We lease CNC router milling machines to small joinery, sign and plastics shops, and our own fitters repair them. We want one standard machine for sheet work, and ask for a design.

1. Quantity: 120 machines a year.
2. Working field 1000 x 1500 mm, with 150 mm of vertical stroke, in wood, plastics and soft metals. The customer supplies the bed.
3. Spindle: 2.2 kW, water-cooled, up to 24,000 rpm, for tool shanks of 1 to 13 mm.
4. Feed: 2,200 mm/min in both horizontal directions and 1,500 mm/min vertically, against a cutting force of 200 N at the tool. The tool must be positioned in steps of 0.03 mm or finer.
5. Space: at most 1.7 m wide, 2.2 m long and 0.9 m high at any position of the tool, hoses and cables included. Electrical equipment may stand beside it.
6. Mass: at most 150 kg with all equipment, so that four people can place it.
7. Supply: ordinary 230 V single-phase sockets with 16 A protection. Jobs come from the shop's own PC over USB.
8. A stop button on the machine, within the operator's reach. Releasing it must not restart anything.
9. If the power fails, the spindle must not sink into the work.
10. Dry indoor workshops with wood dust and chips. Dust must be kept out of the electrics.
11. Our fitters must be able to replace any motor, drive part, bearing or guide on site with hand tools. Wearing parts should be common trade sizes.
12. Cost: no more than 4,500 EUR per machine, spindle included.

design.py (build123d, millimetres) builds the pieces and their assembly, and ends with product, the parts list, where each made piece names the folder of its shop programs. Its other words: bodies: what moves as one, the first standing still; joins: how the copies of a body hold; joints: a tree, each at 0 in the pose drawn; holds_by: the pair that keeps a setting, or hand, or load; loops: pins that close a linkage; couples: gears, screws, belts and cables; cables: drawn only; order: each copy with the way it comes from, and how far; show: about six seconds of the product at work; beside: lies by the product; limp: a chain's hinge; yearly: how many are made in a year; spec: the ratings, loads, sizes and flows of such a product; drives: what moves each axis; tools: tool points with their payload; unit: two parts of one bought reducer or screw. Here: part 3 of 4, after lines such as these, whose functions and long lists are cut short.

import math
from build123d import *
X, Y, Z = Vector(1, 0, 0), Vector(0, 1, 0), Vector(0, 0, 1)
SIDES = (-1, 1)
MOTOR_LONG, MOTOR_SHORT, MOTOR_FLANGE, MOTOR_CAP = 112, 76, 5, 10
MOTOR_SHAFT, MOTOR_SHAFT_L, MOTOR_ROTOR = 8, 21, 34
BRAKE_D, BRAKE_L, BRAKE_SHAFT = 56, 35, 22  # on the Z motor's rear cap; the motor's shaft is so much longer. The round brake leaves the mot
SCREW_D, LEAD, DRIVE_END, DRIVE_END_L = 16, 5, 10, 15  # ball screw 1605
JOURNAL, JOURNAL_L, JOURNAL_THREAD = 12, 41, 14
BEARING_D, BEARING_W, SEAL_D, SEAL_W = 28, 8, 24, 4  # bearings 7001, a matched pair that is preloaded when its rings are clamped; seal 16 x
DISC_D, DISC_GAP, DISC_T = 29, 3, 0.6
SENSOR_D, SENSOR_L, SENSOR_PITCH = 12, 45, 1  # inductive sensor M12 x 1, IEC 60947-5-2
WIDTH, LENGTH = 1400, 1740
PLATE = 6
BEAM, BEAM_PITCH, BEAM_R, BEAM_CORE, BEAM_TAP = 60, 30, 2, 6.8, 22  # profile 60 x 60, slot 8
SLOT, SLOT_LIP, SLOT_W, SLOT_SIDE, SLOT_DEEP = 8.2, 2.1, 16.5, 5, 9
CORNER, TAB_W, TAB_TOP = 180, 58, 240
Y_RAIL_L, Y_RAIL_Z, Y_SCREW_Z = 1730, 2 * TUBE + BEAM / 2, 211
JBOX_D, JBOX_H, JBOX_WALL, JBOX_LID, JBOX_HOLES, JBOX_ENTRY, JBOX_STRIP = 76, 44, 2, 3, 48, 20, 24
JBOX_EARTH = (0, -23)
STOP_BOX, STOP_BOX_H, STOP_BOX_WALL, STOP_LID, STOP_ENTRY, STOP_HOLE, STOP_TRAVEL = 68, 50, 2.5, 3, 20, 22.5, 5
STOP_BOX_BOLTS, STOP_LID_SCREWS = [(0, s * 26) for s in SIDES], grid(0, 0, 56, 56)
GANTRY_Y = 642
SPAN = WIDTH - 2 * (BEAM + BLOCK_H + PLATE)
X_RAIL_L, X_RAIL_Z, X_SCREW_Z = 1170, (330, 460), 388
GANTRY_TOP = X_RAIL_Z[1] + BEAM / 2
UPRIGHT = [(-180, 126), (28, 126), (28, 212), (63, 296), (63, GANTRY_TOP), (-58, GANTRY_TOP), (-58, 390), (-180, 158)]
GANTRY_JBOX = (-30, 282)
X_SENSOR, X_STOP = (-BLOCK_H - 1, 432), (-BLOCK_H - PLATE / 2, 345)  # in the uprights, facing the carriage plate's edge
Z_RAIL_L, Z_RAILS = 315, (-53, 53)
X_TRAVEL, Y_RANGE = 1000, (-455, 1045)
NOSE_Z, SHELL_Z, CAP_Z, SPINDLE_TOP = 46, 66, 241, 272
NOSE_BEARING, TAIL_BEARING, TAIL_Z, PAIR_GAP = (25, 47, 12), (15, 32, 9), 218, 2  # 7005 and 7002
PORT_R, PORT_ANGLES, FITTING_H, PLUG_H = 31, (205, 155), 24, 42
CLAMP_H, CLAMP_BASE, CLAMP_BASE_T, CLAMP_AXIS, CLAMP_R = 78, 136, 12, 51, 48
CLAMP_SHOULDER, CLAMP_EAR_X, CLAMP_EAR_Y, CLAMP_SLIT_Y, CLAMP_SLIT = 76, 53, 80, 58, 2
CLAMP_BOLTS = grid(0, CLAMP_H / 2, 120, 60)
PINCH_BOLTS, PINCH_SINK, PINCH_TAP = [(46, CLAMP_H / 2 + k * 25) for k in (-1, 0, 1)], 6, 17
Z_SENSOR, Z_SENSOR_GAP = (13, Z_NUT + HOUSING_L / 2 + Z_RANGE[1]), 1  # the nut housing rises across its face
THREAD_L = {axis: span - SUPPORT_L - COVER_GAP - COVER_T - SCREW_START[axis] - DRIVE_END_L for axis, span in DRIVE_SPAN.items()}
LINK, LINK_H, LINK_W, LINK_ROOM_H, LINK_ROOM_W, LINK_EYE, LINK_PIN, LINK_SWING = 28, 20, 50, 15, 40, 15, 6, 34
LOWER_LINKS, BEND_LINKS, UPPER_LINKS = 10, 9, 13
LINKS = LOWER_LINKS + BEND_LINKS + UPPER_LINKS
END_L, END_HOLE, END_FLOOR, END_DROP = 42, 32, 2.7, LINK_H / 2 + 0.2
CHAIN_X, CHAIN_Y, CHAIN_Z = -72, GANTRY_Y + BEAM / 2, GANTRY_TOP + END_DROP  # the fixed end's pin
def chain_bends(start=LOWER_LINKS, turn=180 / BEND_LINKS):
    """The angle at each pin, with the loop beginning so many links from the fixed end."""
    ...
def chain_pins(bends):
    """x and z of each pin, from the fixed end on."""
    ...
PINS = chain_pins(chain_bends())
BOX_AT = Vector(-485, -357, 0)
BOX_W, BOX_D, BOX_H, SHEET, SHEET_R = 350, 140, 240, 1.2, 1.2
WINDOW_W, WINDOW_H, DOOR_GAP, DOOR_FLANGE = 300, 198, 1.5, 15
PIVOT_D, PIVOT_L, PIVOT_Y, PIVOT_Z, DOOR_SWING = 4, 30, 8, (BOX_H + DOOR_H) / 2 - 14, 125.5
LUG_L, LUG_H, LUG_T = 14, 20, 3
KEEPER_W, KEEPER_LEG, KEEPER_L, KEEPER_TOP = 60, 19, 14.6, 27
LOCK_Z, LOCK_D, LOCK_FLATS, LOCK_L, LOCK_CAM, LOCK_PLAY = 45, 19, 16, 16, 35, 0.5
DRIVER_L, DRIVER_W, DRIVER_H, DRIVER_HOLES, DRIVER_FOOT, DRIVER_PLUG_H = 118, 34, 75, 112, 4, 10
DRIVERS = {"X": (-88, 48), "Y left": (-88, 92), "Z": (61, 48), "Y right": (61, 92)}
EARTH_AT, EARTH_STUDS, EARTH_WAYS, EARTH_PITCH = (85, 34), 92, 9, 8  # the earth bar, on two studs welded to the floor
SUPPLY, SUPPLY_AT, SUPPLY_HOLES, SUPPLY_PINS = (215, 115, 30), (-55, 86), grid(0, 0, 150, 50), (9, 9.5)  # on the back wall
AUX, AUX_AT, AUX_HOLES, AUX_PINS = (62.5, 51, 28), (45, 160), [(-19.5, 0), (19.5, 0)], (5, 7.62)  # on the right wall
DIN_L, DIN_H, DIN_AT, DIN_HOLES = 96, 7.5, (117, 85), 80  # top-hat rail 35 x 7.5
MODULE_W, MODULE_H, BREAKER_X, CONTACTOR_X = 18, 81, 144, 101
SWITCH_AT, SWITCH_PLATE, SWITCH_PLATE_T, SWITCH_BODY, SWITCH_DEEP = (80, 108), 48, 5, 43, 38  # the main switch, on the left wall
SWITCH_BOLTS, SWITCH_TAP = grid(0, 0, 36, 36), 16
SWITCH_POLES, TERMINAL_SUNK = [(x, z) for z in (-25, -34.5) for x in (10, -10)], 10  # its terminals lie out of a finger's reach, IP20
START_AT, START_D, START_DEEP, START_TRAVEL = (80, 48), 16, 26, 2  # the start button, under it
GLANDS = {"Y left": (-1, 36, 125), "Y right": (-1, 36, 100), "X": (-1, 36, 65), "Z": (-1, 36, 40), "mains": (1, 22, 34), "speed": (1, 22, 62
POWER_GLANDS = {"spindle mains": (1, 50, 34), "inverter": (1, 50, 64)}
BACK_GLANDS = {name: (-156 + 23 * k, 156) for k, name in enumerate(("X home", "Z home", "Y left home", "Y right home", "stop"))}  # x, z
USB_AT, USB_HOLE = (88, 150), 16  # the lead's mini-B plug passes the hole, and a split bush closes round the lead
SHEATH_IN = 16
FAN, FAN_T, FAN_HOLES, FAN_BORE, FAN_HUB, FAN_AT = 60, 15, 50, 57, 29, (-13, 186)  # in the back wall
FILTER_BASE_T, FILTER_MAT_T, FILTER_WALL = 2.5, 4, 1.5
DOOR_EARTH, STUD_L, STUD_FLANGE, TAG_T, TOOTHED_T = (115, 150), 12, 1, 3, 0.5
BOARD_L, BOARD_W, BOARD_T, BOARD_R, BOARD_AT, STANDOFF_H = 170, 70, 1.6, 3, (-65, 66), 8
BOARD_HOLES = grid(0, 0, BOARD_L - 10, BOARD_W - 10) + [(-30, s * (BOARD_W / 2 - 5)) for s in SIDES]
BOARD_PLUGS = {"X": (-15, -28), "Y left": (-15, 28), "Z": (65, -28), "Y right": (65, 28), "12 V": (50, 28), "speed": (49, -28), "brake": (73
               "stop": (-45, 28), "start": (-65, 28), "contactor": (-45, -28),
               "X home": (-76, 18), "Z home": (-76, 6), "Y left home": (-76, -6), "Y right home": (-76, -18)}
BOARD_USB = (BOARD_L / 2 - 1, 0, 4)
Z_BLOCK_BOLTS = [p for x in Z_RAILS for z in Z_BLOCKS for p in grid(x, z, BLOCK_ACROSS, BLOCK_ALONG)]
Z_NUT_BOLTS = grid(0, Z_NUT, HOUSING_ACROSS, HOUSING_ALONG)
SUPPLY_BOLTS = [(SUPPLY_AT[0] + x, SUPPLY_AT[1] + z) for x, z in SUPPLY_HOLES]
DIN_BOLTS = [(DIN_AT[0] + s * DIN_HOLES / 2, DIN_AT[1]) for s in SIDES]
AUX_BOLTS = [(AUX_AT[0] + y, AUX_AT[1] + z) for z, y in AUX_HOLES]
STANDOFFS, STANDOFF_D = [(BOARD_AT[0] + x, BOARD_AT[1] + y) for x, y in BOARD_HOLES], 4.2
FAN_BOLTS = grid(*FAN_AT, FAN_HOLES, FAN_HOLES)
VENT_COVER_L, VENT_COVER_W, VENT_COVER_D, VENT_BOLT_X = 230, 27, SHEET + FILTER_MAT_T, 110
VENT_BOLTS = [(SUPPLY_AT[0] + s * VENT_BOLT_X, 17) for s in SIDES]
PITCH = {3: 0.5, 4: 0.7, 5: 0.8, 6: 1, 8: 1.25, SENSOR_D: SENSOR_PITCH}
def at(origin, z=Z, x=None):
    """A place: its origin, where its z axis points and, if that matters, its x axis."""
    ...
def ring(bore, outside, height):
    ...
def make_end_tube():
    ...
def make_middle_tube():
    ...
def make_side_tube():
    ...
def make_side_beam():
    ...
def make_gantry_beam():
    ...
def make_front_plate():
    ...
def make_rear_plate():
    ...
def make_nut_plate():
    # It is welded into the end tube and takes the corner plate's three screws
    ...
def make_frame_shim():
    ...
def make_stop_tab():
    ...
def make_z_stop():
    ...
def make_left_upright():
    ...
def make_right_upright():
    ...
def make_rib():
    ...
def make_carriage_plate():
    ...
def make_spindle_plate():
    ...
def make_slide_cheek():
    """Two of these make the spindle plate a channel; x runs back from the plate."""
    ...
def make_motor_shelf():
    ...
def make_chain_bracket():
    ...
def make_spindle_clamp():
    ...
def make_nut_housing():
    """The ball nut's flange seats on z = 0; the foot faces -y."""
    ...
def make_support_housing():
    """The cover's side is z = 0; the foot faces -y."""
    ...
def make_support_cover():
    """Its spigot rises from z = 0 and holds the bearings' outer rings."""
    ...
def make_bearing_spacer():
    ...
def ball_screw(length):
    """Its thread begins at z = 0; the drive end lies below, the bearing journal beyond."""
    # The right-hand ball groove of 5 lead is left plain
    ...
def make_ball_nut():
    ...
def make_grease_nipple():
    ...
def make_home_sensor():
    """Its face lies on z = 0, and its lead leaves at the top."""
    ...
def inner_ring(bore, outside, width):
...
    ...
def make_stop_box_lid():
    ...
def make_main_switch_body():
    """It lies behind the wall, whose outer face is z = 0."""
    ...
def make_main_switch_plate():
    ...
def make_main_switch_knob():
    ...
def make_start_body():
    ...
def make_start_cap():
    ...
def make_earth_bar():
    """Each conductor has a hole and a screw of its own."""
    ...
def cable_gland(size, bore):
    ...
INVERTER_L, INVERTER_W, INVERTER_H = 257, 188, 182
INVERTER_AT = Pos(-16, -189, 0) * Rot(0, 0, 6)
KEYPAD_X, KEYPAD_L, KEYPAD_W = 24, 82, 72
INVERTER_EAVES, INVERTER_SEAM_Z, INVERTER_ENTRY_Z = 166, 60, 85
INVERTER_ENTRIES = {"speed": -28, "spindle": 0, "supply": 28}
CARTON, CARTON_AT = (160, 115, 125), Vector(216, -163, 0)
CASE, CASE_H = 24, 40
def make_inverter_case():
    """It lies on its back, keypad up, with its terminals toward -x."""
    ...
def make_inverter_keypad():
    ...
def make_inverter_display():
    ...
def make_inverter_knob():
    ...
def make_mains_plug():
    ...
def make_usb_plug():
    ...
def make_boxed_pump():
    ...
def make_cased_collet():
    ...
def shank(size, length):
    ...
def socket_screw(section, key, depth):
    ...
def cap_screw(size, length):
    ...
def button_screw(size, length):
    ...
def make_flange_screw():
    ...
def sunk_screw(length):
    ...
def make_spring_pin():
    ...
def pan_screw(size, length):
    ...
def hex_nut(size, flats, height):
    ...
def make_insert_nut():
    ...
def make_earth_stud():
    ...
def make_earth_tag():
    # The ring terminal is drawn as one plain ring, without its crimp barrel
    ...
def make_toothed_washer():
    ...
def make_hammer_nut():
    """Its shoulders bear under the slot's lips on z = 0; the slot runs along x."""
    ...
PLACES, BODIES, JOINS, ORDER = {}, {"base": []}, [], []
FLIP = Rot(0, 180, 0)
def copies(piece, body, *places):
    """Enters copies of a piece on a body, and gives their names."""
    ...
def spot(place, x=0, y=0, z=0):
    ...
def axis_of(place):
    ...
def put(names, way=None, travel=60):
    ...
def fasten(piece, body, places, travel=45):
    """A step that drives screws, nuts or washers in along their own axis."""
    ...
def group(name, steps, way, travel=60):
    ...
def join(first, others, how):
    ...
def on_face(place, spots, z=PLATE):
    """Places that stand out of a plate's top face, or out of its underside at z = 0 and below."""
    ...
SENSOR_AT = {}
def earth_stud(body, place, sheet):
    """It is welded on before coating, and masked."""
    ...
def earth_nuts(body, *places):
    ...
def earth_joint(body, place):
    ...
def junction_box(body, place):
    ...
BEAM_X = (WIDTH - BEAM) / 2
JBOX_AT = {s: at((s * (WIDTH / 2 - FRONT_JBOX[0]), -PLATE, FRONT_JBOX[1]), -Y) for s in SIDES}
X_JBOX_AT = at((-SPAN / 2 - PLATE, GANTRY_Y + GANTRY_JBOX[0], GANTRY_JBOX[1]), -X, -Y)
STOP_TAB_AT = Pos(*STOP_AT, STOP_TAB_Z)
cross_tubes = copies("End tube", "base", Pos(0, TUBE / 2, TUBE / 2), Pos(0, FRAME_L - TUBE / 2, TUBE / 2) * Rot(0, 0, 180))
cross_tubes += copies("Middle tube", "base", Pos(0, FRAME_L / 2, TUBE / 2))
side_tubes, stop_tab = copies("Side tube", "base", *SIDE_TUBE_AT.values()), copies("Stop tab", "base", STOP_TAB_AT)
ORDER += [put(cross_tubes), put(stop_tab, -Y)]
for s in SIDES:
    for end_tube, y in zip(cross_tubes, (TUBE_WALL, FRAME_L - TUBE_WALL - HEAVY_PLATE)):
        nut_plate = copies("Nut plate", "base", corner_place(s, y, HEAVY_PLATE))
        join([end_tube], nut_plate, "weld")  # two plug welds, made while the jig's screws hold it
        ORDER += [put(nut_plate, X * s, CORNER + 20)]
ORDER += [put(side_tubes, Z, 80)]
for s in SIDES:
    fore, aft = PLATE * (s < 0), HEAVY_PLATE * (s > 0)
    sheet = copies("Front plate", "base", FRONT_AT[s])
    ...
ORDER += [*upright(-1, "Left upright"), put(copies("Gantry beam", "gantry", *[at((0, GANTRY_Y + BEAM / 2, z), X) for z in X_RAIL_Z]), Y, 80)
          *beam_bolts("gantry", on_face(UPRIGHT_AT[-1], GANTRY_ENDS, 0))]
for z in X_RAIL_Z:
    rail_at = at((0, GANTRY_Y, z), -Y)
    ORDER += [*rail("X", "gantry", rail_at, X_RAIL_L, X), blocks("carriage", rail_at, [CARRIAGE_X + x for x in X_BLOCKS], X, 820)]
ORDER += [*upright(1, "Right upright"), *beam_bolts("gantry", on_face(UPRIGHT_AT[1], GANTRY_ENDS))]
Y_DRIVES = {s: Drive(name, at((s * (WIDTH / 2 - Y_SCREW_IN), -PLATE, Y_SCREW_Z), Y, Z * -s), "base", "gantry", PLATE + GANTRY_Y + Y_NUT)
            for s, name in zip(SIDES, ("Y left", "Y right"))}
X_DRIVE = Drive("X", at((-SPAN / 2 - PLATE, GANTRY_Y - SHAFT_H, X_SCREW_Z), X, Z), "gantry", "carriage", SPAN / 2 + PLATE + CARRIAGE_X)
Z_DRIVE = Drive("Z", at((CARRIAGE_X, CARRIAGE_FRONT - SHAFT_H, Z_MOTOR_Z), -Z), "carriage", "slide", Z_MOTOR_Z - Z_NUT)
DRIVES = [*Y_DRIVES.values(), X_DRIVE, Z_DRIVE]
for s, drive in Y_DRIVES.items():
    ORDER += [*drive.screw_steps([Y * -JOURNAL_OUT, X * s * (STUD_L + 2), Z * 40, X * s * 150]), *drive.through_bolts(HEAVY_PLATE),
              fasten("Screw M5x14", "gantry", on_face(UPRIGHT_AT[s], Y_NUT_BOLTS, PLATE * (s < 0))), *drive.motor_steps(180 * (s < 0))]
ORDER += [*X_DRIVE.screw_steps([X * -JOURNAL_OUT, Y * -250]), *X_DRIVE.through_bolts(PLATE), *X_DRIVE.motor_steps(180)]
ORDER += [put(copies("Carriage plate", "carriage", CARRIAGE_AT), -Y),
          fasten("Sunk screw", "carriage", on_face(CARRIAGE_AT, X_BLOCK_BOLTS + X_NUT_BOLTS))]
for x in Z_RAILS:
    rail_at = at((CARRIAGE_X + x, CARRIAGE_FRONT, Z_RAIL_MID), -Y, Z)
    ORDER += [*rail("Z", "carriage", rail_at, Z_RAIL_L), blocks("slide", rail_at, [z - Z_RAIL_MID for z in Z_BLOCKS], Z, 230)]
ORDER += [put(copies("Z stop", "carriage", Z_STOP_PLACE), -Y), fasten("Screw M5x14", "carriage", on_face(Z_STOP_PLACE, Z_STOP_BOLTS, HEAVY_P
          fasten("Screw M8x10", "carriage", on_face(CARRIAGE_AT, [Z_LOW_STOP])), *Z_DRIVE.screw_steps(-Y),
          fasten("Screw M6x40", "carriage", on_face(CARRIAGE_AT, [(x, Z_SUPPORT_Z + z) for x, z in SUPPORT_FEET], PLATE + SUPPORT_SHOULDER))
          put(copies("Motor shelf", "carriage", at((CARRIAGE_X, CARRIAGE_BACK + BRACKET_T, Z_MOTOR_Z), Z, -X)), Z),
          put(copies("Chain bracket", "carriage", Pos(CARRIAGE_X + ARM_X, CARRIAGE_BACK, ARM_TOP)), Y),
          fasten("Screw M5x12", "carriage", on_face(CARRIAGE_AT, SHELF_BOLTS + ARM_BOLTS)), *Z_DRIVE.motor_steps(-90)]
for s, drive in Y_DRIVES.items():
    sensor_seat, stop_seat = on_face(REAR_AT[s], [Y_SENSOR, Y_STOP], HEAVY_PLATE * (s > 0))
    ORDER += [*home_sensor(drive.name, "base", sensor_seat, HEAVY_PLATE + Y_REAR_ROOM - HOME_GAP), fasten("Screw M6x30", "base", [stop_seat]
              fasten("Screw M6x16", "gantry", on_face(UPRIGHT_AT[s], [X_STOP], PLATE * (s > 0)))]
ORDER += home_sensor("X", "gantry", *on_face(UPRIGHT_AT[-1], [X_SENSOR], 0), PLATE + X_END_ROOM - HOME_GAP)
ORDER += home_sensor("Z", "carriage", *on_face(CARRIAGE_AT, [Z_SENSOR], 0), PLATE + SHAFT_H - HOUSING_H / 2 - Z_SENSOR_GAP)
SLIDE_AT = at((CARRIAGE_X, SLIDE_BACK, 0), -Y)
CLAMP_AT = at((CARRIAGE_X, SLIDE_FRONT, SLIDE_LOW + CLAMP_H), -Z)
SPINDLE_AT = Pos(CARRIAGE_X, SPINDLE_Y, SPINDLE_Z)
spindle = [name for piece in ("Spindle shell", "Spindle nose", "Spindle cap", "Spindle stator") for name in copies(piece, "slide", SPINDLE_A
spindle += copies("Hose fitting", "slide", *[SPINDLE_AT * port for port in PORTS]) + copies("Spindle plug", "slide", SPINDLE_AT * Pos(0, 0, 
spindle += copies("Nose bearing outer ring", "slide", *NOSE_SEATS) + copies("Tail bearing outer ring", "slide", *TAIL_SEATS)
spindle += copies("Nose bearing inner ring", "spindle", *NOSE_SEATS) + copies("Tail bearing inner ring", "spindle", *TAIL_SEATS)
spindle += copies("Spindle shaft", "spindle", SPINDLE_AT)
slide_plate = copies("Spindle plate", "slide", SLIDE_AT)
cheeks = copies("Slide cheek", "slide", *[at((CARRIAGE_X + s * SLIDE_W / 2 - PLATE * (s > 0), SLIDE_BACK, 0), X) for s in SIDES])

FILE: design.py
ORDER += [*group("slide channel", [put(slide_plate), put(cheeks, Y)], -Y), fasten("Screw M5x16", "slide", on_face(SLIDE_AT, Z_BLOCK_BOLTS)),
          fasten("Screw M5x14", "slide", on_face(SLIDE_AT, Z_NUT_BOLTS)), put(copies("Spindle clamp", "slide", CLAMP_AT), -Y),
          fasten("Screw M6x20", "slide", [CLAMP_AT * at((x, CLAMP_BASE_T, z), Y) for x, z in CLAMP_BOLTS]), put(spindle, Z, 490),
          fasten("Screw M6x30", "slide", [CLAMP_AT * at((x, CLAMP_EAR_Y - PINCH_SINK, z), Y) for x, z in PINCH_BOLTS]),
          *group("collet in its nut", [put(copies("Collet nut", "spindle", SPINDLE_AT)), put(copies("Collet", "spindle", SPINDLE_AT), Z)], -Z)]
join(["Spindle clamp-1"], ["Spindle shell-1"], "clamp")

# The drag chain and the junction boxes
LINK_AT = [Pos(x, CHAIN_Y, z) * Rot(0, -sum(chain_bends()[:k + 1]), 0) for k, (x, z) in enumerate(PINS[:-1])]
LINK_BODIES = [f"link {k + 1}" for k in range(LINKS)]
chain = copies("Chain fixed end", "gantry", Pos(CHAIN_X, CHAIN_Y, CHAIN_Z)) + [copies("Chain link", body, place)[0] for body, place in zip(LINK_BODIES, LINK_AT)]
chain += copies("Chain moving end", "carriage", Pos(PINS[-1][0], CHAIN_Y, PINS[-1][1]) * FLIP)
CHAIN_ENDS = {"gantry": PINS[0], "carriage": PINS[-1]}
CHAIN_FEET = {body: [Pos(x - END_HOLE, CHAIN_Y + s * BEAM_PITCH / 2, z - END_DROP) for s in SIDES] for body, (x, z) in CHAIN_ENDS.items()}
BEAM_TIE, TIE_H = Pos(-480, CHAIN_Y, GANTRY_TOP), 5.8
LOOP_TIE_Y, LOOP_TIE_W = 800, 56  # the fixed end of the Y loop, on the left beam
LOOP_TIE = at((-BEAM_X, LOOP_TIE_Y, CORNER), Z, Y)


def tie_mounts(body, place, way):
    return put(copies("Tie mount", body, *[place * Rot(0, 0, a) * Pos(0, BEAM_PITCH / 2) for a in (0, 180)]), way, SPAN)


slots_open = next(k for k, step in enumerate(ORDER) if step.get("group") == "Right upright")
ORDER[slots_open:slots_open] = [tie_mounts("gantry", BEAM_TIE, X),
                                put(copies("Hammer nut", "gantry", *[foot * Pos(0, 0, -SLOT_LIP) for foot in CHAIN_FEET["gantry"]]), X, 720)]
ORDER.insert(next(k for k, step in enumerate(ORDER) if step.get("put") == ["Frame shim-1"]), tie_mounts("base", LOOP_TIE, Y))
ORDER += [{"put": [link], "in_place": "opened"} for link in chain]  # the cheeks spring open over the pins; the chain comes ready linked
ORDER += [fasten("Chain screw", body, [foot * Pos(0, 0, END_FLOOR) for foot in feet]) for body, feet in CHAIN_FEET.items()]
ORDER += [{"put": copies("Cable tie", body, Pos(x - END_L + 3, CHAIN_Y, z)), "in_place": "tied"} for body, (x, z) in CHAIN_ENDS.items()]
ORDER += [{"put": copies("Cable tie", "gantry", BEAM_TIE * Pos(0, 0, TIE_H)), "in_place": "tied"},
          {"put": copies("Loop tie", "base", LOOP_TIE * Pos(0, 0, TIE_H)), "in_place": "tied"}]
join(["Cable tie-3"], ["Tie mount-1", "Tie mount-2"], "linked")
join(["Loop tie-1"], ["Tie mount-3", "Tie mount-4"], "linked")
# The ties in the chain's ends also go round a tongue of their bracket
join(["Cable tie-1"], chain[:1], "tie")
join(["Cable tie-2"], chain[-1:], "tie")
ORDER += junction_box("base", JBOX_AT[-1]) + junction_box("base", JBOX_AT[1]) + junction_box("gantry", X_JBOX_AT)

# The stop button in its box
STOP_BOX_AT = STOP_TAB_AT * Pos(0, 0, PLATE)
STOP_PLACE, STOP_GLAND = STOP_BOX_AT * Pos(0, 0, STOP_BOX_H + STOP_LID), STOP_BOX_AT * at((-STOP_BOX / 2, 0, STOP_ENTRY), -X)
ORDER += [fasten("Stop box", "base", [STOP_BOX_AT]), fasten("Pan screw M4x8", "base", on_face(STOP_BOX_AT, STOP_BOX_BOLTS, STOP_BOX_WALL), 60),
          fasten("Cable gland", "base", [STOP_GLAND]), put(copies("Gland nut", "base", *on_face(STOP_GLAND, [(0, 0)], -STOP_BOX_WALL)), [X * 15, Z * 60]),
          *group("stop button in its lid", [
              put(copies("Stop box lid", "base", STOP_PLACE)),
              put(copies("Stop button body", "base", STOP_PLACE) + copies("Stop button head", "stop button", STOP_PLACE), Z),
              fasten("Stop button nut", "base", on_face(STOP_PLACE, [(0, 0)], -STOP_LID)), put(copies("Stop button contacts", "base", STOP_PLACE), -Z, 15)], Z),
          fasten("Lid screw", "base", [STOP_PLACE * Pos(x, y) for x, y in STOP_LID_SCREWS])]


# The control box
def in_box(x, y, z, way=Z, along=None):
    return at(BOX_AT + Vector(x, y, z), way, along)


def by_window(piece, places, off, cover=None):
    """A step that brings pieces, with any cover of theirs, in through the window, and the last stretch, off, along their axis."""
    first = axis_of(places[0]) * off
    free = sum((spot(place) for place in places), Vector()) / len(places) + first
    names = copies(piece, "base", *places) + (copies(cover, "base", *places) if cover else [])
    return put(names, [first, Vector(0, BOX_AT.Y + 55 - free.Y, BOX_H / 2 - 15 - free.Z), X * (BOX_AT.X - free.X), Y * -200])


def glands(piece, nut, names):
    places = [GLAND_PLACE[name] for name in names]
    return [fasten(piece, "base", places), by_window(nut, [place * Pos(0, 0, -SHEET) * FLIP for place in places], 15)]


BOX_PLACE, INSIDE_X, BACK_Y, ROOF_Z = Pos(BOX_AT), BOX_W / 2 - SHEET, BOX_D - SHEET, BOX_H - SHEET
SUPPLY_PLACE, AUX_PLACE = in_box(SUPPLY_AT[0], BACK_Y, SUPPLY_AT[1], -Y), in_box(INSIDE_X, *AUX_AT, -X, -Z)
BREAKER_PLACE, CONTACTOR_PLACE = (in_box(x, BACK_Y, DIN_AT[1], -Y) for x in (BREAKER_X, CONTACTOR_X))
DIN_PLACE, EARTH_PLACE = in_box(DIN_AT[0], BACK_Y, DIN_AT[1], -Y), in_box(*EARTH_AT, SHEET + STUD_FLANGE)
SWITCH_PLACE, START_PLACE = (in_box(-BOX_W / 2, y, z, -X) for y, z in (SWITCH_AT, START_AT))
FLOOR_STUDS = [EARTH_PLACE * Pos(s * EARTH_STUDS / 2, 0, -STUD_FLANGE) for s in SIDES]
BOARD_PLACE, LOCK_PLACE = in_box(*BOARD_AT, STANDOFF_H), in_box(0, 0, LOCK_Z, -Y)
FAN_PLACE, FILTER_PLACE = (in_box(FAN_AT[0], y, FAN_AT[1], Y) for y in (BACK_Y - FAN_T, BOX_D))
DOOR_STUD_PLACE = in_box(DOOR_EARTH[0], SHEET, DOOR_EARTH[1], Y)
VENT_PLACE = in_box(SUPPLY_AT[0], BOX_D + VENT_COVER_D, VENT_BOLTS[0][1], -Y)
PLUGS_PLACE = {name: in_box(x, y - 4, ROOF_Z - DRIVER_H) for name, (x, y) in DRIVERS.items()}
front, shell = copies("Box front", "base", BOX_PLACE), copies("Box shell", "base", BOX_PLACE)
lugs = copies("Door lug", "base", *[in_box(s * WINDOW_W / 2 - LUG_T * (s < 0), SHEET, PIVOT_Z, X) for s in SIDES])
keeper = copies("Door keeper", "base", in_box(0, SHEET, KEEPER_TOP))
standoffs = copies("Standoff", "base", *[in_box(x, y, 0) for x, y in STANDOFFS])
join(front, shell + lugs + keeper, "weld")  # TIG seams; the keeper is spot welded
join(shell, standoffs, "press")
GLAND_PLACE = {name: in_box(s * BOX_W / 2, y, z, X * s) for name, (s, y, z) in {**GLANDS, **POWER_GLANDS, "USB": (1, *USB_AT)}.items()}
GLAND_PLACE |= {name: in_box(x, BOX_D, z, Y) for name, (x, z) in BACK_GLANDS.items()}
box = [put(front), put(lugs + keeper, Y, 150),
       *group("shell", [put(shell), *[earth_stud("base", place, shell) for place in FLOOR_STUDS], put(standoffs, -Z, 20)], Y, 150),
       by_window("Earth bar", [EARTH_PLACE], 30), *earth_nuts("base", *FLOOR_STUDS)]
for s in SIDES:
    box += glands("Cable gland", "Gland nut", [name for name in GLANDS if GLANDS[name][0] == s])
box += [*glands("Cable gland", "Gland nut", BACK_GLANDS), *glands("Power gland", "Power gland nut", POWER_GLANDS), fasten("USB cord grip", "base", [GLAND_PLACE["USB"]]),
        put(copies("Fan frame", "base", FAN_PLACE) + copies("Fan rotor", "fan", FAN_PLACE), -Y, 200), fasten("Filter base", "base", [FILTER_PLACE]),
        fasten("Pan screw M4x25", "base", [in_box(x, BOX_D + FILTER_BASE_T, z, Y) for x, z in FAN_BOLTS]),
        fasten("Toothed washer", "base", [in_box(x, BACK_Y - FAN_T, z, -Y) for x, z in FAN_BOLTS], 200),
        fasten("Nut M4", "base", [in_box(x, BACK_Y - FAN_T - TOOTHED_T, z, -Y) for x, z in FAN_BOLTS], 200),
        put(copies("Filter mat", "base", FILTER_PLACE) + copies("Filter grille", "base", FILTER_PLACE), Y),
        *group("vent cover", [put(copies("Vent cover", "base", VENT_PLACE)), put(copies("Vent mat", "base", VENT_PLACE), -Y, 20)], Y),
        fasten("Pan screw M4x12", "base", [in_box(x, BOX_D + VENT_COVER_D, z, Y) for x, z in VENT_BOLTS]),
        by_window("Nut M4", [in_box(x, BACK_Y, z, -Y) for x, z in VENT_BOLTS], 15),
        by_window("Motor supply", [SUPPLY_PLACE], 5, "Motor supply cover"), fasten("Pan screw M4x5", "base", [in_box(x, BOX_D, z, Y) for x, z in SUPPLY_BOLTS]),
        by_window("DIN rail", [DIN_PLACE], 5), fasten("Pan screw M4x8", "base", [in_box(x, BOX_D, z, Y) for x, z in DIN_BOLTS]),
        by_window("Nut M4", [in_box(x, BACK_Y - 1, z, -Y) for x, z in DIN_BOLTS], 15),
        by_window("Interface board", [BOARD_PLACE], 20), fasten("Pan screw M3x6", "base", on_face(BOARD_PLACE, BOARD_HOLES, BOARD_T)),
        by_window("Logic supply", [AUX_PLACE], 90, "Logic supply cover"), fasten("Pan screw M3x4", "base", [in_box(BOX_W / 2, y, z, X) for y, z in AUX_BOLTS])]
join(["USB cord grip-1"], front, "snap")
for name, (x, y) in sorted(DRIVERS.items(), key=lambda item: -item[1][1]):
    box += [put(copies("Stepper driver", "base", in_box(x, y, ROOF_Z)) + copies("Driver plugs", "base", PLUGS_PLACE[name]), [Vector(0, -3, -2), Z * -22, Y * -200]),
            fasten("Pan screw M4x12", "base", [in_box(x + s * DRIVER_HOLES / 2, y, BOX_H) for s in SIDES]),
            put(copies("Nut M4", "base", *[in_box(x + s * DRIVER_HOLES / 2, y, ROOF_Z - DRIVER_FOOT, -Z) for s in SIDES]), [Z * -100, Y * -200])]
box += [put(copies("Start button body", "base", START_PLACE) + copies("Start button cap", "start button", START_PLACE), -X),
        by_window("Start button nut", on_face(START_PLACE, [(0, 0)], -SHEET), 35), by_window("Main switch body", [SWITCH_PLACE], -15),
        put(copies("Main switch plate", "base", SWITCH_PLACE) + copies("Main switch knob", "main switch", SWITCH_PLACE), -X),
        fasten("Pan screw M4x20", "base", on_face(SWITCH_PLACE, SWITCH_BOLTS, SWITCH_PLATE_T))]
box += [put(copies("Circuit breaker", "base", BREAKER_PLACE), [Y * -8, X * -40, Y * -200]), put(copies("Contactor", "base", CONTACTOR_PLACE), -Y, 200)]
join(["DIN rail-1"], ["Circuit breaker-1", "Contactor-1"], "snap")
door = [put(copies("Box door", "door", BOX_PLACE)), earth_stud("door", DOOR_STUD_PLACE, ["Box door-1"]), *earth_joint("door", DOOR_STUD_PLACE),
        put(copies("Lock barrel", "door", LOCK_PLACE) + copies("Lock plug", "lock", LOCK_PLACE), -Y),
        fasten("Lock nut M19", "door", on_face(LOCK_PLACE, [(0, 0)], -SHEET)), put(copies("Lock cam", "lock", LOCK_PLACE), Y)]
box += [*group("door", door, -Y)]
for s in SIDES:
    box += [put(copies("Door washer", "base", in_box(s * WINDOW_W / 2, PIVOT_Y, PIVOT_Z, X * -s)), -Y, 30),
            fasten("Door pivot", "base", [in_box(s * BOX_W / 2, PIVOT_Y, PIVOT_Z, X * s)])]
    join(box[-1]["put"], [lugs[s > 0]], "press")
ORDER += group("control box", box, Z, 300)

# What stands loose in front
MAINS_PLUG_AT = [at((150, -645, 18.5), (4, -3, 0), (3, 4, 0)), at((32, -645, 18.5), (-1, -3, 0), (3, -1, 0))]
USB_PLUG_AT = at((-400, -572, 4), (-1, -3, 0), (3, -1, 0))
KEYPAD_AT = INVERTER_AT * Pos(KEYPAD_X, 0, INVERTER_H - 6)
inverter = copies("Inverter case", "base", INVERTER_AT) + [copies("Inverter " + piece, "base", KEYPAD_AT)[0] for piece in ("keypad", "display", "knob")]
carton = copies("Boxed pump", "base", Pos(CARTON_AT))
cases = copies("Cased collet", "base", *[Pos(CARTON_AT) * Pos((k - 3.1) * (CASE + 0.8), -30 + row * (CASE + 0.8), CARTON[2]) for row in (0, 1) for k in range(7 - row)])
plugs = copies("Mains plug", "base", *MAINS_PLUG_AT) + copies("USB plug", "base", USB_PLUG_AT)
join(cases, carton, "rests")
ORDER += [put(inverter, Z, 200), put(carton + plugs, Z, 200), put(cases, Z)]

# ================================================================ cables and hoses
CABLES = []
WHITE, BLACK, HOSE = "white plastic", "black rubber", "#1479d2 plastic"
LIVE, NEUTRAL, EARTH, PLUS, MINUS, SIGNAL = (c + " plastic" for c in ("brown", "blue", "green", "red", "black", "grey"))


def on(body, *points):
    return [(body, Vector(point)) for point in points]


def stretch(corners, radius):
    """Points and directions along straight legs, with each corner rounded."""
    legs = [b[1] - a[1] for a, b in zip(corners, corners[1:])]
    ways = [leg.normalized() for leg in legs]
    need = [0] + [radius * math.tan(math.radians(a.get_angle(b)) / 2) for a, b in zip(ways, ways[1:])] + [0]
    room = [min(1, leg.length / (a + b + 1e-9)) for leg, a, b in zip(legs, need, need[1:])]
    through = [[*corners[0], ways[0]]]
    for k, (body, corner) in enumerate(corners[1:-1]):
        cut = need[k + 1] * min(room[k], room[k + 1])
        for point, way in ((corner - ways[k] * cut, ways[k]), (corner + ways[k + 1] * cut, ways[k + 1])):
            if min((point - through[-1][1]).length, (point - corners[-1][1]).length) > 1:
                through.append([body, point, way])
    return through + [[*corners[-1], ways[-1]]]


def cable(d, finish, *stretches):
    CABLES.append({"d": d, "finish": finish, "through": [point for part in stretches for point in part]})


def wire(finish, start, end, *via, d=2.4):
    """A wire of 1 mm2, one of 1.5 for the inverter, or a 12 V or signal lead, in the control box, between two terminals (place, lead-out); via counts from the box."""
    (a, a_way), (b, b_way) = start, end
    cable(d, finish, stretch(on("base", a, a + a_way, *[BOX_AT + Vector(p) for p in via], b + b_way, b), 4 * d))

def through_chain(lane):
    return [[body, spot(place, LINK / 2, lane), spot(place, 1) - spot(place)] for body, place in zip(LINK_BODIES, LINK_AT)]


def up_the_upright(lane, out):
    """Under the X motor, up in front of it, and along the upper beam into the chain."""
    x, y, front = -SPAN / 2 - out, CHAIN_Y + lane, GANTRY_Y - 78
    return on("gantry", (x - 8, GANTRY_Y + 40, 325), (x - 4, front, 340), (x + 4, front + 8, 440), (x - 12, GANTRY_Y - 20, GANTRY_TOP + 16), (-520, y, GANTRY_TOP + 6),
              (-200, y, GANTRY_TOP + 4.5), (-150, y, CHAIN_Z), (CHAIN_X - LINK / 2, y, CHAIN_Z))


def out_of_chain(lane, out):
    x, z = PINS[-1]
    return on("carriage", (x - LINK / 2, CHAIN_Y + lane, z), (x - out, CHAIN_Y + lane, z))


# Cables and hoses lie side by side on the left beam, and turn back to the gantry in one loop. Its bend rolls at half the gantry's speed,
# and at the rear end of Y it still lies 100 behind the upright
LANES = {"X": -650, "X home": -655.5, "Z home": -659.5, "Z": -666, "spindle": -675, "hose 1": -693, "hose 2": -684.5}
LOOP_Y, LANE_Z = GANTRY_Y + UPRIGHT[3][0] + 100 + Y_RANGE[1] / 2, CORNER + 4.5


def round_the_loop(name):
    x = LANES[name]
    return on("base", (x, LOOP_TIE_Y, CORNER + TIE_H)) + on("gantry", (x, LOOP_Y, LANE_Z), (x, LOOP_Y, GANTRY_JBOX[1]))


def along_the_beam(name):
    """Over the front corner, along the left beam and round the loop."""
    x = LANES[name]
    return on("base", (x - 45, -60, LANE_Z + 10), (x - 17, 60, LANE_Z + 2), (x, GANTRY_Y - 80, LANE_Z)) + round_the_loop(name)


def motor_cable(name, *inside):
    start, gland = spot(PLUGS_PLACE[name], -26, 0, -DRIVER_PLUG_H), spot(GLAND_PLACE[name])
    return on("base", start, *[start - Z * drop for drop in inside], (start.X, gland.Y, gland.Z))


def outside(name, reach):
    return spot(GLAND_PLACE[name], z=reach)


def terminal(place, way, reach):
    """Into a junction box from that side, as far as its terminals."""
    middle = spot(place, z=JBOX_ENTRY)
    return middle + way * reach, middle + way * JBOX_STRIP / 2


def inverter_entry(name, reach):
    return [spot(INVERTER_AT, x - INVERTER_L / 2, INVERTER_ENTRIES[name], INVERTER_ENTRY_Z) for x in (8, -reach)]


# Motor cables 5 x 0.75 mm2, or 7 x 0.5 for Z with its brake, the motors' own leads, and the earth wires in the junction boxes
cable(7, WHITE, stretch(motor_cable("Y left") + on("base", outside("Y left", 55), *terminal(JBOX_AT[-1], -X, 85)), 26))
cable(7, WHITE, stretch(motor_cable("Y right") + on("base", outside("Y right", 62), (-700, -70, 145), (-575, -30, 145), (-470, -11, 42), (-100, -6, 32), (400, -8, 34),
                                                    (500, -14, 52), *terminal(JBOX_AT[1], -X, 62)), 30))
cable(7, WHITE, stretch(motor_cable("X", 30) + on("base", outside("X", 85), (-755, -180, 130)) + along_the_beam("X") + on("gantry", *terminal(X_JBOX_AT, Y, 150)), 30))
cable(7, WHITE, stretch(motor_cable("Z", 40) + on("base", outside("Z", 95), (-768, -190, 120)) + along_the_beam("Z")
                        + up_the_upright(15, 38), 40), through_chain(15),
      stretch(out_of_chain(15, 80) + on("carriage", (-230, CHAIN_Y, 720), Z_DRIVE.lead + Y * 60, Z_DRIVE.lead), 26))
for drive, place in ((Y_DRIVES[-1], JBOX_AT[-1]), (Y_DRIVES[1], JBOX_AT[1]), (X_DRIVE, X_JBOX_AT)):
    above, end = terminal(place, Z, 60)
    cable(5, BLACK, stretch(on(drive.fixed, drive.lead, (drive.lead.X, drive.lead.Y, above.Z), above, end), 19))
    x, y = JBOX_EARTH[0] + 6.5, JBOX_EARTH[1]
    cable(2.4, EARTH, stretch(on(drive.fixed, spot(place, x, -JBOX_STRIP / 2, JBOX_ENTRY), spot(place, x, y, JBOX_ENTRY), spot(place, x, y, STUD_FLANGE + TAG_T)), 9))

# Screened spindle cable 4 x 1 mm2; its fourth core earths the spindle
PLUG_TOP = spot(SPINDLE_AT, z=SPINDLE_TOP + PLUG_H)
cable(7, WHITE, stretch(on("base", *inverter_entry("spindle", 60), (-320, -170, 125), (-700, -180, 20), (-790, -170, 90)) + along_the_beam("spindle")
                        + up_the_upright(-15, 46), 40), through_chain(-15),
      stretch(out_of_chain(-15, 85) + on("carriage", (-240, 610, 735), (-185, 560, 752)) + on("slide", (-165, 510, 670), PLUG_TOP + Z * 35, PLUG_TOP), 32))

# Coolant hoses 8 x 5; their free ends hang coiled until the pump is set up
for k, (lane, port) in enumerate(zip((-6.5, 6.5), PORTS)):
    top, hose, leaves = spot(SPINDLE_AT * port, z=FITTING_H), f"hose {k + 1}", LOOP_TIE_Y - 40 - 16 * k
    coil = [(x, leaves - 60 * (turn + n / 4), z - 12 * turn) for turn in range(4)
            for n, (x, z) in enumerate(((-800, 222), (-800, 115), (-712, 115), (-712, 205)))]
    cable(8, HOSE, stretch(on("base", *coil[-2::-1], (LANES[hose], leaves, CORNER + TIE_H)) + round_the_loop(hose) + up_the_upright(lane, 20 + 9 * k), 42),
          through_chain(lane),
          stretch(out_of_chain(lane, 108 + 6 * k) + on("carriage", (-262, 625 + 14 * k, 770 - 14 * k), (-180, 545 + 20 * k, 756 - 10 * k)) + on("slide", top + Z * 80, top), 60))


# Wiring inside the control box
def pole(place, k, end):
    return spot(place, k, end * MODULE_H / 2, 34), Z * end * 14


def barrier_pin(place, size, pins, k):
    """A supply's screw terminal, reached under its cover."""
    count, pitch = pins
    return spot(place, size[0] / 2 - 3.5, (k - (count - 1) / 2) * pitch, size[2] / 2 + 2.5), spot(place, 18) - spot(place)


def supply_pin(k):
    """L, N, earth, three minus and three plus."""
    return barrier_pin(SUPPLY_PLACE, SUPPLY, SUPPLY_PINS, k)


def before_supply(k):
    return sum(supply_pin(k), -BOX_AT) + Y * -(58 - 2 * k)


def aux_pin(k):
    """L, N, earth, minus and plus."""
    return barrier_pin(AUX_PLACE, AUX, AUX_PINS, k)


def before_aux(k):
    return sum(aux_pin(k), -BOX_AT) + X * -30


def cores(name):
    """Where live, neutral and earth leave a cord's sheath, behind its gland."""
    return [(outside(name, -SHEATH_IN) + Vector(0, y, z), X * -14) for y, z in ((1.5, 1), (-1.5, 1), (0, -1.5))]


def switch_pin(k, end):
    """The main switch's four poles, fed from above."""
    x, z = SWITCH_POLES[k]
    return spot(SWITCH_PLACE, x, 0, z) + Z * end * (SWITCH_BODY / 2 - TERMINAL_SUNK), Z * end * (TERMINAL_SUNK + 14)


def earth_way(k):
    return spot(EARTH_PLACE, (k - (EARTH_WAYS - 1) / 2) * EARTH_PITCH, 3, 5), Y * 20


def above_earth(k):
    return sum(earth_way(k), -BOX_AT) + Z * 24


def driver_pin(name, x):
    return spot(PLUGS_PLACE[name], x, 0, -DRIVER_PLUG_H), Z * -16


def board_plug(name, pin=0):
    return spot(BOARD_PLACE, *BOARD_PLUGS[name], BOARD_T) + X * pin, Z * 35


MAINS, SPINDLE_MAINS, INVERTER_FEED = cores("mains"), cores("spindle mains"), cores("inverter")
for colour, k, s in ((LIVE, 0, 1), (NEUTRAL, 1, -1)):
    wire(colour, MAINS[k], switch_pin(k, 1), (100, 26, 128 + 4 * k), (-100, 62 + 4 * k, 143))
    wire(colour, switch_pin(k, -1), pole(BREAKER_PLACE, 9 * s, -1), (-100, 72 + 4 * k, 72), (60, 72 + 4 * k, 24), (118, 80 + 4 * k, 24))
    wire(colour, pole(BREAKER_PLACE, 9 * s, 1), pole(CONTACTOR_PLACE, -9 * k, 1))
    wire(colour, pole(BREAKER_PLACE, 9 * s, 1), aux_pin(k), (before_aux(k).X, before_aux(k).Y, 140), before_aux(k))
    wire(colour, pole(CONTACTOR_PLACE, -9 * k, -1), supply_pin(k), (67, 121, 30))
    wire(colour, SPINDLE_MAINS[k], switch_pin(2 + k, 1), (100, 54, 128 + 4 * k), (-100, 70 + 4 * k, 143), d=3)
    wire(colour, switch_pin(2 + k, -1), pole(CONTACTOR_PLACE, 18 - 9 * k, 1), (-100, 96 + 4 * k, 72), (55, 96 + 4 * k, 140), d=3)
    wire(colour, pole(CONTACTOR_PLACE, 18 - 9 * k, -1), INVERTER_FEED[k], (119 - 9 * k, 56, 30), (125, 52, 64), d=3)

# Nine earth conductors, each under its own screw: three motor cables' fifth cores, both supplies, the door, the inverter and both cords
for k, name in enumerate(("X", "Y left", "Y right")):
    wire(EARTH, driver_pin(name, -31), earth_way(k), above_earth(k))
wire(EARTH, supply_pin(2), earth_way(3), before_supply(2), above_earth(3))
wire(EARTH, aux_pin(2), earth_way(4), before_aux(2), above_earth(4))
door_tag = spot(DOOR_STUD_PLACE, 6.5, 0, STUD_FLANGE + TAG_T)
cable(2.4, EARTH, stretch(on("door", door_tag, door_tag + Y * 16)
                          + on("base", *[BOX_AT + Vector(p) for p in ((128, 22, 95), (134, 48, 95), (134, 48, 150), (105, 58, 146), above_earth(5))],
                               sum(earth_way(5), Vector()), earth_way(5)[0]), 10))
for k, (cord, d) in enumerate(((INVERTER_FEED, 3), (MAINS, 2.4), (SPINDLE_MAINS, 3)), 6):
    wire(EARTH, cord[2], earth_way(k), above_earth(k), d=d)

for k, name in enumerate(DRIVERS):
    wire(MINUS, supply_pin(3 + k % 3), driver_pin(name, -2.5), before_supply(3 + k % 3))
    wire(PLUS, supply_pin(6 + k % 3), driver_pin(name, -7.6), before_supply(6 + k % 3))
    wire(SIGNAL, board_plug(name), driver_pin(name, 24), d=3)
wire(SIGNAL, board_plug("brake"), driver_pin("Z", -31))  # the brake's two cores leave the Z cable beside the driver's plug
for colour, k, s in ((MINUS, 3, -1), (PLUS, 4, 1)):
    wire(colour, aux_pin(k), (spot(FAN_PLACE, 4 * s, FAN / 2, 2), Z * -6), before_aux(k), (60, 56 + 4 * s, 130), (FAN_AT[0] + 4 * s, 100, 149), d=1.2)
    wire(colour, aux_pin(k), board_plug("12 V", -1.25 * s), before_aux(k), (60, 45, 73 + 3 * s), d=1.2)
    # The contactor's coil and its holding contact, and the start button
    wire(colour, board_plug("contactor", -2.5 - 1.25 * s), (spot(CONTACTOR_PLACE, 0, s * 32, 50), Y * -32), d=1.2)
    wire(SIGNAL, board_plug("contactor", 2.5 + 1.25 * s), pole(CONTACTOR_PLACE, -18, s), (50, 90, DIN_AT[1] + 54 * s), d=1.2)
    wire(SIGNAL, board_plug("start", 1.25 * s), (spot(START_PLACE, 3 * s, 0, -START_DEEP), X * 9), d=1.2)

# Mains cords 3 x 1 mm2 for the axes and 3 x 1.5 mm2 for the spindle, and the switched cable 3 x 1.5 mm2 from the box to the inverter
cable(7, WHITE, stretch(on("base", outside("mains", -SHEATH_IN), outside("mains", 62), (-225, -445, 4), (-160, -556, 4), (42, -572, 4),
                           spot(MAINS_PLUG_AT[0], z=-40), spot(MAINS_PLUG_AT[0])), 45))
cable(8, WHITE, stretch(on("base", outside("spindle mains", -SHEATH_IN), outside("spindle mains", 50), (-255, -268, 152), (-192, -272, 150), (-144, -353, 4),
                           (-70, -434, 4), (70, -490, 4), spot(MAINS_PLUG_AT[1], z=-40), spot(MAINS_PLUG_AT[1])), 30))
cable(8, WHITE, stretch(on("base", outside("inverter", -SHEATH_IN), outside("inverter", 75), (-250, -240, 4), (-205, -185, 12), *inverter_entry("supply", 40)[::-1]), 28))

# Speed cable 4 x 0.5 mm2 and USB lead
speed_plug = board_plug("speed")[0]
cable(5, WHITE, stretch(on("base", speed_plug, speed_plug + Z * 52, outside("speed", -80), outside("speed", 65), (-240, -300, 160), (-295, -265, 160), (-290, -235, 60),
                           *inverter_entry("speed", 50)[::-1]), 30))
usb_port = spot(BOARD_PLACE, *BOARD_USB)
cable(4, BLACK, stretch(on("base", usb_port, usb_port + X * 28, outside("USB", -120), outside("USB", 26), (-290, -380, 100), (-350, -432, 4), spot(USB_PLUG_AT, z=-40), spot(USB_PLUG_AT)), 18))


# Stop cable 4 x 0.5 mm2, and the home sensors' own leads 3 x 0.14 mm2
def by_back_wall(name):
    """From a plug on the board, over the 36 V supply and out through its gland."""
    plug, turn = board_plug(name)[0], outside(name, -38)
    return on("base", plug, plug + Z * 22, turn + Vector(max(0, BOX_AT.X - 125 - turn.X), 0, -30), turn, outside(name, 45))


def sensor_tail(name, body):
    return on(body, spot(SENSOR_AT[name], z=SENSOR_L + 25), spot(SENSOR_AT[name], z=SENSOR_L))


cable(5, WHITE, stretch(by_back_wall("stop") + on("base", (-520, -120, 20), spot(STOP_GLAND, z=60), spot(STOP_GLAND, z=15 - STOP_BOX / 2)), 16))
cable(3.5, WHITE, stretch(by_back_wall("X home") + along_the_beam("X home")
                          + on("gantry", (-651, GANTRY_Y + 60, 325), (-651, GANTRY_Y + 30, X_SENSOR[1])) + sensor_tail("X", "gantry"), 20))
cable(3.5, WHITE, stretch(by_back_wall("Z home") + along_the_beam("Z home") + up_the_upright(0, 53), 20), through_chain(0),
      stretch(out_of_chain(0, 75) + on("carriage", (-225, CHAIN_Y, Z_SENSOR[1])) + sensor_tail("Z", "carriage"), 20))
for s, drive in Y_DRIVES.items():  # both lie in the left beam's outer slots, and the right one goes on behind the rear tube
    z, edge, behind = Y_RAIL_Z - s * BEAM_PITCH / 2, -WIDTH / 2, sensor_tail(drive.name, "base")[0][1].Y
    slot = [(edge - 4, -40, z), (edge - 4, 15, z), (edge + 5, 60, z), (edge + 5, LENGTH - 60, z), (edge - 4, LENGTH - 15, z), (edge - 4, behind, z)]
    across = [(k * (WIDTH / 2 - CORNER), behind, 2) for k in SIDES] * (s > 0)
    cable(3.5, WHITE, stretch(by_back_wall(drive.name + " home") + on("base", *slot, *across) + sensor_tail(drive.name, "base"), 20))

# ================================================================ assembly
if __name__ == "__main__":
    def placed(piece, shape):
        return [place * shape for place in PLACES[piece]]

    assembly = Compound(children=[
        *placed("End tube", make_end_tube()),  # End tube
        *placed("Middle tube", make_middle_tube()),  # Middle tube
        *placed("Side tube", make_side_tube()),  # Side tube
        *placed("Front plate", make_front_plate()),  # Front plate
        *placed("Rear plate", make_rear_plate()),  # Rear plate
        *placed("Nut plate", make_nut_plate()),  # Nut plate
        *placed("Frame shim", make_frame_shim()),  # Frame shim
        *placed("Stop tab", make_stop_tab()),  # Stop tab
        *placed("Z stop", make_z_stop()),  # Z stop
        *placed("Side beam", make_side_beam()),  # Side beam
        *placed("Gantry beam", make_gantry_beam()),  # Gantry beam
        *placed("Left upright", make_left_upright()),  # Left upright
        *placed("Right upright", make_right_upright()),  # Right upright
        *placed("Rib", make_rib()),  # Rib
        *placed("Carriage plate", make_carriage_plate()),  # Carriage plate
        *placed("Spindle plate", make_spindle_plate()),  # Spindle plate
        *placed("Slide cheek", make_slide_cheek()),  # Slide cheek
        *placed("Motor shelf", make_motor_shelf()),  # Motor shelf
        *placed("Chain bracket", make_chain_bracket()),  # Chain bracket
        *placed("Spindle clamp", make_spindle_clamp()),  # Spindle clamp
        *placed("Nut housing", make_nut_housing()),  # Nut housing
        *placed("Support housing", make_support_housing()),  # Support housing
        *placed("Support cover", make_support_cover()),  # Support cover
        *placed("Bearing spacer", make_bearing_spacer()),  # Bearing spacer
        *placed("Box front", make_box_front()),  # Box front
        *placed("Box shell", make_box_shell()),  # Box shell
        *placed("Box door", make_box_door()),  # Box door
        *placed("Door keeper", make_door_keeper()),  # Door keeper
        *placed("Door lug", make_door_lug()),  # Door lug
        *placed("Interface board", make_interface_board()),  # Interface board
        *placed("Y rail foot", rail_foot(Y_RAIL_L)),  # Y rail foot
        *placed("Y rail shaft", rail_shaft(Y_RAIL_L)),  # Y rail shaft
        *placed("Y ball screw", ball_screw(THREAD_L["Y"])),  # Y ball screw
        *placed("X rail foot", rail_foot(X_RAIL_L)),  # X rail foot
        *placed("X rail shaft", rail_shaft(X_RAIL_L)),  # X rail shaft
        *placed("X ball screw", ball_screw(THREAD_L["X"])),  # X ball screw
        *placed("Z rail foot", rail_foot(Z_RAIL_L)),  # Z rail foot
        *placed("Z rail shaft", rail_shaft(Z_RAIL_L)),  # Z rail shaft
        *placed("Z ball screw", ball_screw(THREAD_L["Z"])),  # Z ball screw
        *placed("Rail block", make_rail_block()),  # Rail block
        *placed("Ball bushing", make_ball_bushing()),  # Ball bushing
        *placed("Ball nut", make_ball_nut()),  # Ball nut
        *placed("Grease nipple", make_grease_nipple()),  # Grease nipple
        *placed("Home sensor", make_home_sensor()),  # Home sensor
        *placed("Sensor nut", hex_nut(SENSOR_D, 17, 4)),  # Sensor nut
        *placed("Shaft seal", make_shaft_seal()),  # Shaft seal
        *placed("Spider", make_spider()),  # Spider
        *placed("Bearing inner ring", inner_ring(JOURNAL, BEARING_D, BEARING_W)),  # Bearing inner ring
        *placed("Bearing outer ring", outer_ring(JOURNAL, BEARING_D, BEARING_W)),  # Bearing outer ring
        *placed("Nose bearing inner ring", inner_ring(*NOSE_BEARING)),  # Nose bearing inner ring
        *placed("Nose bearing outer ring", outer_ring(*NOSE_BEARING)),  # Nose bearing outer ring
        *placed("Tail bearing inner ring", inner_ring(*TAIL_BEARING)),  # Tail bearing inner ring
        *placed("Tail bearing outer ring", outer_ring(*TAIL_BEARING)),  # Tail bearing outer ring
        *placed("Lock nut", hex_nut(JOURNAL, 17, 8)),  # Lock nut
        *placed("Motor hub", jaw_hub(MOTOR_SHAFT)),  # Motor hub
        *placed("Screw hub", jaw_hub(DRIVE_END)),  # Screw hub
        *placed("Disc motor hub", clamp_hub(MOTOR_SHAFT, DISC_D)),  # Disc motor hub
        *placed("Disc screw hub", clamp_hub(DRIVE_END, DISC_D)),  # Disc screw hub
        *placed("Coupling disc", make_coupling_disc()),  # Coupling disc
        *placed("Motor flange", make_motor_flange()),  # Motor flange
        *placed("Motor stator", motor_stator(MOTOR_LONG)),  # Motor stator
        *placed("Motor rotor", motor_rotor(MOTOR_LONG)),  # Motor rotor
        *placed("Motor cap", make_motor_cap()),  # Motor cap
        *placed("Z motor flange", make_motor_flange()),  # Z motor flange
        *placed("Z motor stator", motor_stator(MOTOR_SHORT)),  # Z motor stator
        *placed("Z motor rotor", motor_rotor(MOTOR_SHORT, BRAKE_SHAFT)),  # Z motor rotor
        *placed("Z motor brake", make_motor_brake()),  # Z motor brake
        *placed("Z motor cap", make_motor_cap()),  # Z motor cap
        *placed("Spindle shell", make_spindle_shell()),  # Spindle shell
        *placed("Spindle nose", make_spindle_nose()),  # Spindle nose
        *placed("Spindle cap", make_spindle_cap()),  # Spindle cap
        *placed("Spindle stator", make_spindle_stator()),  # Spindle stator
        *placed("Spindle shaft", make_spindle_shaft()),  # Spindle shaft
        *placed("Spindle plug", make_spindle_plug()),  # Spindle plug
        *placed("Hose fitting", make_hose_fitting()),  # Hose fitting
        *placed("Collet", make_collet()),  # Collet
        *placed("Collet nut", make_collet_nut()),  # Collet nut
        *placed("Chain link", make_chain_link()),  # Chain link
        *placed("Chain fixed end", chain_end(-1)),  # Chain fixed end
        *placed("Chain moving end", chain_end(1)),  # Chain moving end
        *placed("Cable tie", cable_tie(LINK_ROOM_W)),  # Cable tie
        *placed("Loop tie", cable_tie(LOOP_TIE_W)),  # Loop tie
        *placed("Tie mount", make_tie_mount()),  # Tie mount
        *placed("Lead grip", cord_grip(5)),  # Lead grip
        *placed("Cord grip", cord_grip(7)),  # Cord grip
        *placed("USB cord grip", cord_grip(4, USB_HOLE, SHEET)),  # USB cord grip
        *placed("Junction box", make_junction_box()),  # Junction box
        *placed("Junction lid", make_junction_lid()),  # Junction lid
        *placed("Junction terminals", make_junction_terminals()),  # Junction terminals
        *placed("Stepper driver", make_stepper_driver()),  # Stepper driver
        *placed("Driver plugs", make_driver_plugs()),  # Driver plugs
        *placed("Fan frame", make_fan_frame()),  # Fan frame
        *placed("Fan rotor", make_fan_rotor()),  # Fan rotor
        *placed("Filter base", make_filter_base()),  # Filter base
        *placed("Filter mat", make_filter_mat()),  # Filter mat
        *placed("Filter grille", make_filter_grille()),  # Filter grille
        *placed("Vent cover", make_vent_cover()),  # Vent cover
        *placed("Vent mat", make_vent_mat()),  # Vent mat
        *placed("Earth stud", make_earth_stud()),  # Earth stud
        *placed("Earth bar", make_earth_bar()),  # Earth bar
        *placed("DIN rail", make_din_rail()),  # DIN rail
        *placed("Motor supply", power_supply(SUPPLY, SUPPLY_HOLES, 4, *SUPPLY_PINS)),  # Motor supply
        *placed("Logic supply", power_supply(AUX, AUX_HOLES, 3, *AUX_PINS)),  # Logic supply
        *placed("Motor supply cover", terminal_cover(SUPPLY, *SUPPLY_PINS)),  # Motor supply cover
        *placed("Logic supply cover", terminal_cover(AUX, *AUX_PINS)),  # Logic supply cover
        *placed("Circuit breaker", din_module(2, True)),  # Circuit breaker
        *placed("Contactor", din_module(2.5, False)),  # Contactor

        *placed("Main switch body", make_main_switch_body()),  # Main switch body
        *placed("Main switch plate", make_main_switch_plate()),  # Main switch plate
        *placed("Main switch knob", make_main_switch_knob()),  # Main switch knob
        *placed("Start button body", make_start_body()),  # Start button body
        *placed("Start button cap", make_start_cap()),  # Start button cap
        *placed("Start button nut", hex_nut(START_D, 19, 3)),  # Start button nut
        *placed("Stop box", make_stop_box()),  # Stop box
        *placed("Stop box lid", make_stop_box_lid()),  # Stop box lid
        *placed("Stop button body", make_stop_body()),  # Stop button body
        *placed("Stop button head", make_stop_head()),  # Stop button head
        *placed("Stop button contacts", make_stop_contacts()),  # Stop button contacts
        *placed("Stop button nut", hex_nut(22, 27, 6)),  # Stop button nut
        *placed("Lock barrel", make_lock_barrel()),  # Lock barrel
        *placed("Lock plug", make_lock_plug()),  # Lock plug
        *placed("Lock cam", make_lock_cam()),  # Lock cam
        *placed("Lock nut M19", hex_nut(LOCK_D, 22, 3)),  # Lock nut M19
        *placed("Cable gland", cable_gland(12, 7.2)),  # Cable gland
        *placed("Gland nut", hex_nut(12, 17, 5)),  # Gland nut
        *placed("Power gland", cable_gland(16, 8.2)),  # Power gland
        *placed("Power gland nut", hex_nut(16, 22, 5)),  # Power gland nut
        *placed("Door pivot", make_spring_pin()),  # Door pivot
        *placed("Door washer", ring(4.3, 9, 0.8)),  # Door washer
        *placed("Earth tag", make_earth_tag()),  # Earth tag
        *placed("Toothed washer", make_toothed_washer()),  # Toothed washer
        *placed("Standoff", ring(3, STANDOFF_D, STANDOFF_H)),  # Standoff
        *placed("Inverter case", make_inverter_case()),  # Inverter case
        *placed("Inverter keypad", make_inverter_keypad()),  # Inverter keypad
        *placed("Inverter display", make_inverter_display()),  # Inverter display
        *placed("Inverter knob", make_inverter_knob()),  # Inverter knob
        *placed("Boxed pump", make_boxed_pump()),  # Boxed pump
        *placed("Cased collet", make_cased_collet()),  # Cased collet
        *placed("Mains plug", make_mains_plug()),  # Mains plug
        *placed("USB plug", make_usb_plug()),  # USB plug
        *placed("Hammer nut", make_hammer_nut()),  # Hammer nut
        *placed("Beam bolt", cap_screw(8, 25)),  # Beam bolt
        *placed("Washer M8", ring(8.4, 16, 1.6)),  # Washer M8
        *placed("Frame screw", button_screw(6, 20)),  # Frame screw
        *placed("Chain screw", button_screw(5, 10)),  # Chain screw
        *placed("Sunk screw", sunk_screw(14)),  # Sunk screw
        *placed("Flange screw", make_flange_screw()),  # Flange screw
        *placed("Oil plug", socket_screw(shank(6, 6) + [(3, 0), (0, 0)], 3, 2.3)),  # Oil plug
        *placed("Screw M3x10", cap_screw(3, 10)),  # Screw M3x10
        *placed("Screw M4x14", cap_screw(4, 14)),  # Screw M4x14
        *placed("Screw M5x10", cap_screw(5, 10)),  # Screw M5x10
        *placed("Screw M5x12", cap_screw(5, 12)),  # Screw M5x12
        *placed("Screw M5x14", cap_screw(5, 14)),  # Screw M5x14
        *placed("Screw M5x16", cap_screw(5, 16)),  # Screw M5x16
        *placed("Screw M5x20", cap_screw(5, 20)),  # Screw M5x20
        *placed("Screw M5x40", cap_screw(5, 40)),  # Screw M5x40
        *placed("Screw M6x16", cap_screw(6, 16)),  # Screw M6x16
        *placed("Screw M6x20", cap_screw(6, 20)),  # Screw M6x20
        *placed("Screw M6x30", cap_screw(6, 30)),  # Screw M6x30
        *placed("Screw M6x40", cap_screw(6, 40)),  # Screw M6x40
        *placed("Screw M8x10", cap_screw(8, 10)),  # Screw M8x10
        *placed("Pan screw M3x4", pan_screw(3, 4)),  # Pan screw M3x4
        *placed("Pan screw M3x6", pan_screw(3, 6)),  # Pan screw M3x6
        *placed("Pan screw M4x5", pan_screw(4, 5)),  # Pan screw M4x5
        *placed("Pan screw M4x8", pan_screw(4, 8)),  # Pan screw M4x8
        *placed("Pan screw M4x12", pan_screw(4, 12)),  # Pan screw M4x12
        *placed("Pan screw M4x20", pan_screw(4, 20)),  # Pan screw M4x20
        *placed("Pan screw M4x25", pan_screw(4, 25)),  # Pan screw M4x25
        *placed("Lid screw", pan_screw(2.9, 9.5)),  # Lid screw
        *placed("Nut M4", hex_nut(4, 7, 3.2)),  # Nut M4
        *placed("Nut M5", make_insert_nut()),  # Nut M5
    ])


# ================================================================ product
def made(name, material, finish):
    return {name: {"folder": name.lower().replace(" ", "_"), "material": material, "finish": finish}}


def unit(bought, *parts):
    """The parts of one bought unit: name, material, finish, grams and any threads."""
    return {name: {"bought": bought, "material": material, "finish": finish, "grams": round(grams, 2), **({"threads": list(threads)} if threads else {})}
            for name, material, finish, grams, *threads in parts}


def thread(size, start, end, pitch=None, male=False):
    return {"male": male, "d": size, "pitch": pitch or PITCH[size], "from": list(start), "to": list(end)}


def tapped(size, spots, z0, z1):
    return [thread(size, (x, y, z0), (x, y, z1)) for x, y in spots]


def stepper(kind, length, torque, amps, grams, more="", *parts):
    return unit(f"NEMA 23 stepper motor 57 x {length}, D shaft 8, {torque} N m, {amps} A{more}",
                (kind + " flange", "aluminium", "aluminium", 50), (kind + " cap", "aluminium", "aluminium", 70),
                (kind + " stator", "laminated steel", "black paint", 0.66 * (grams - 120)), (kind + " rotor", "steel", "ground steel", 0.34 * (grams - 120)), *parts)


def chain_pose(x):
    """The chain's hinges with the carriage moved by x: the loop rolls on by half as much."""
    goal, start, turn = Vector(PINS[-1]) + X * x, LOWER_LINKS + x / 2 / LINK, 180 / BEND_LINKS
    for _ in range(12):
        end, a, b = (Vector(chain_pins(chain_bends(start + ds, turn + dt))[-1]) for ds, dt in ((0, 0), (0.001, 0), (0, 0.001)))
        a, b, miss = (a - end) * 1000, (b - end) * 1000, goal - end
        start, turn = start + miss.cross(b).Z / a.cross(b).Z, turn + a.cross(miss).Z / a.cross(b).Z
    return {f"chain {k + 1}": round(now - drawn, 5) for k, (now, drawn) in enumerate(zip(chain_bends(start, turn), chain_bends()))}
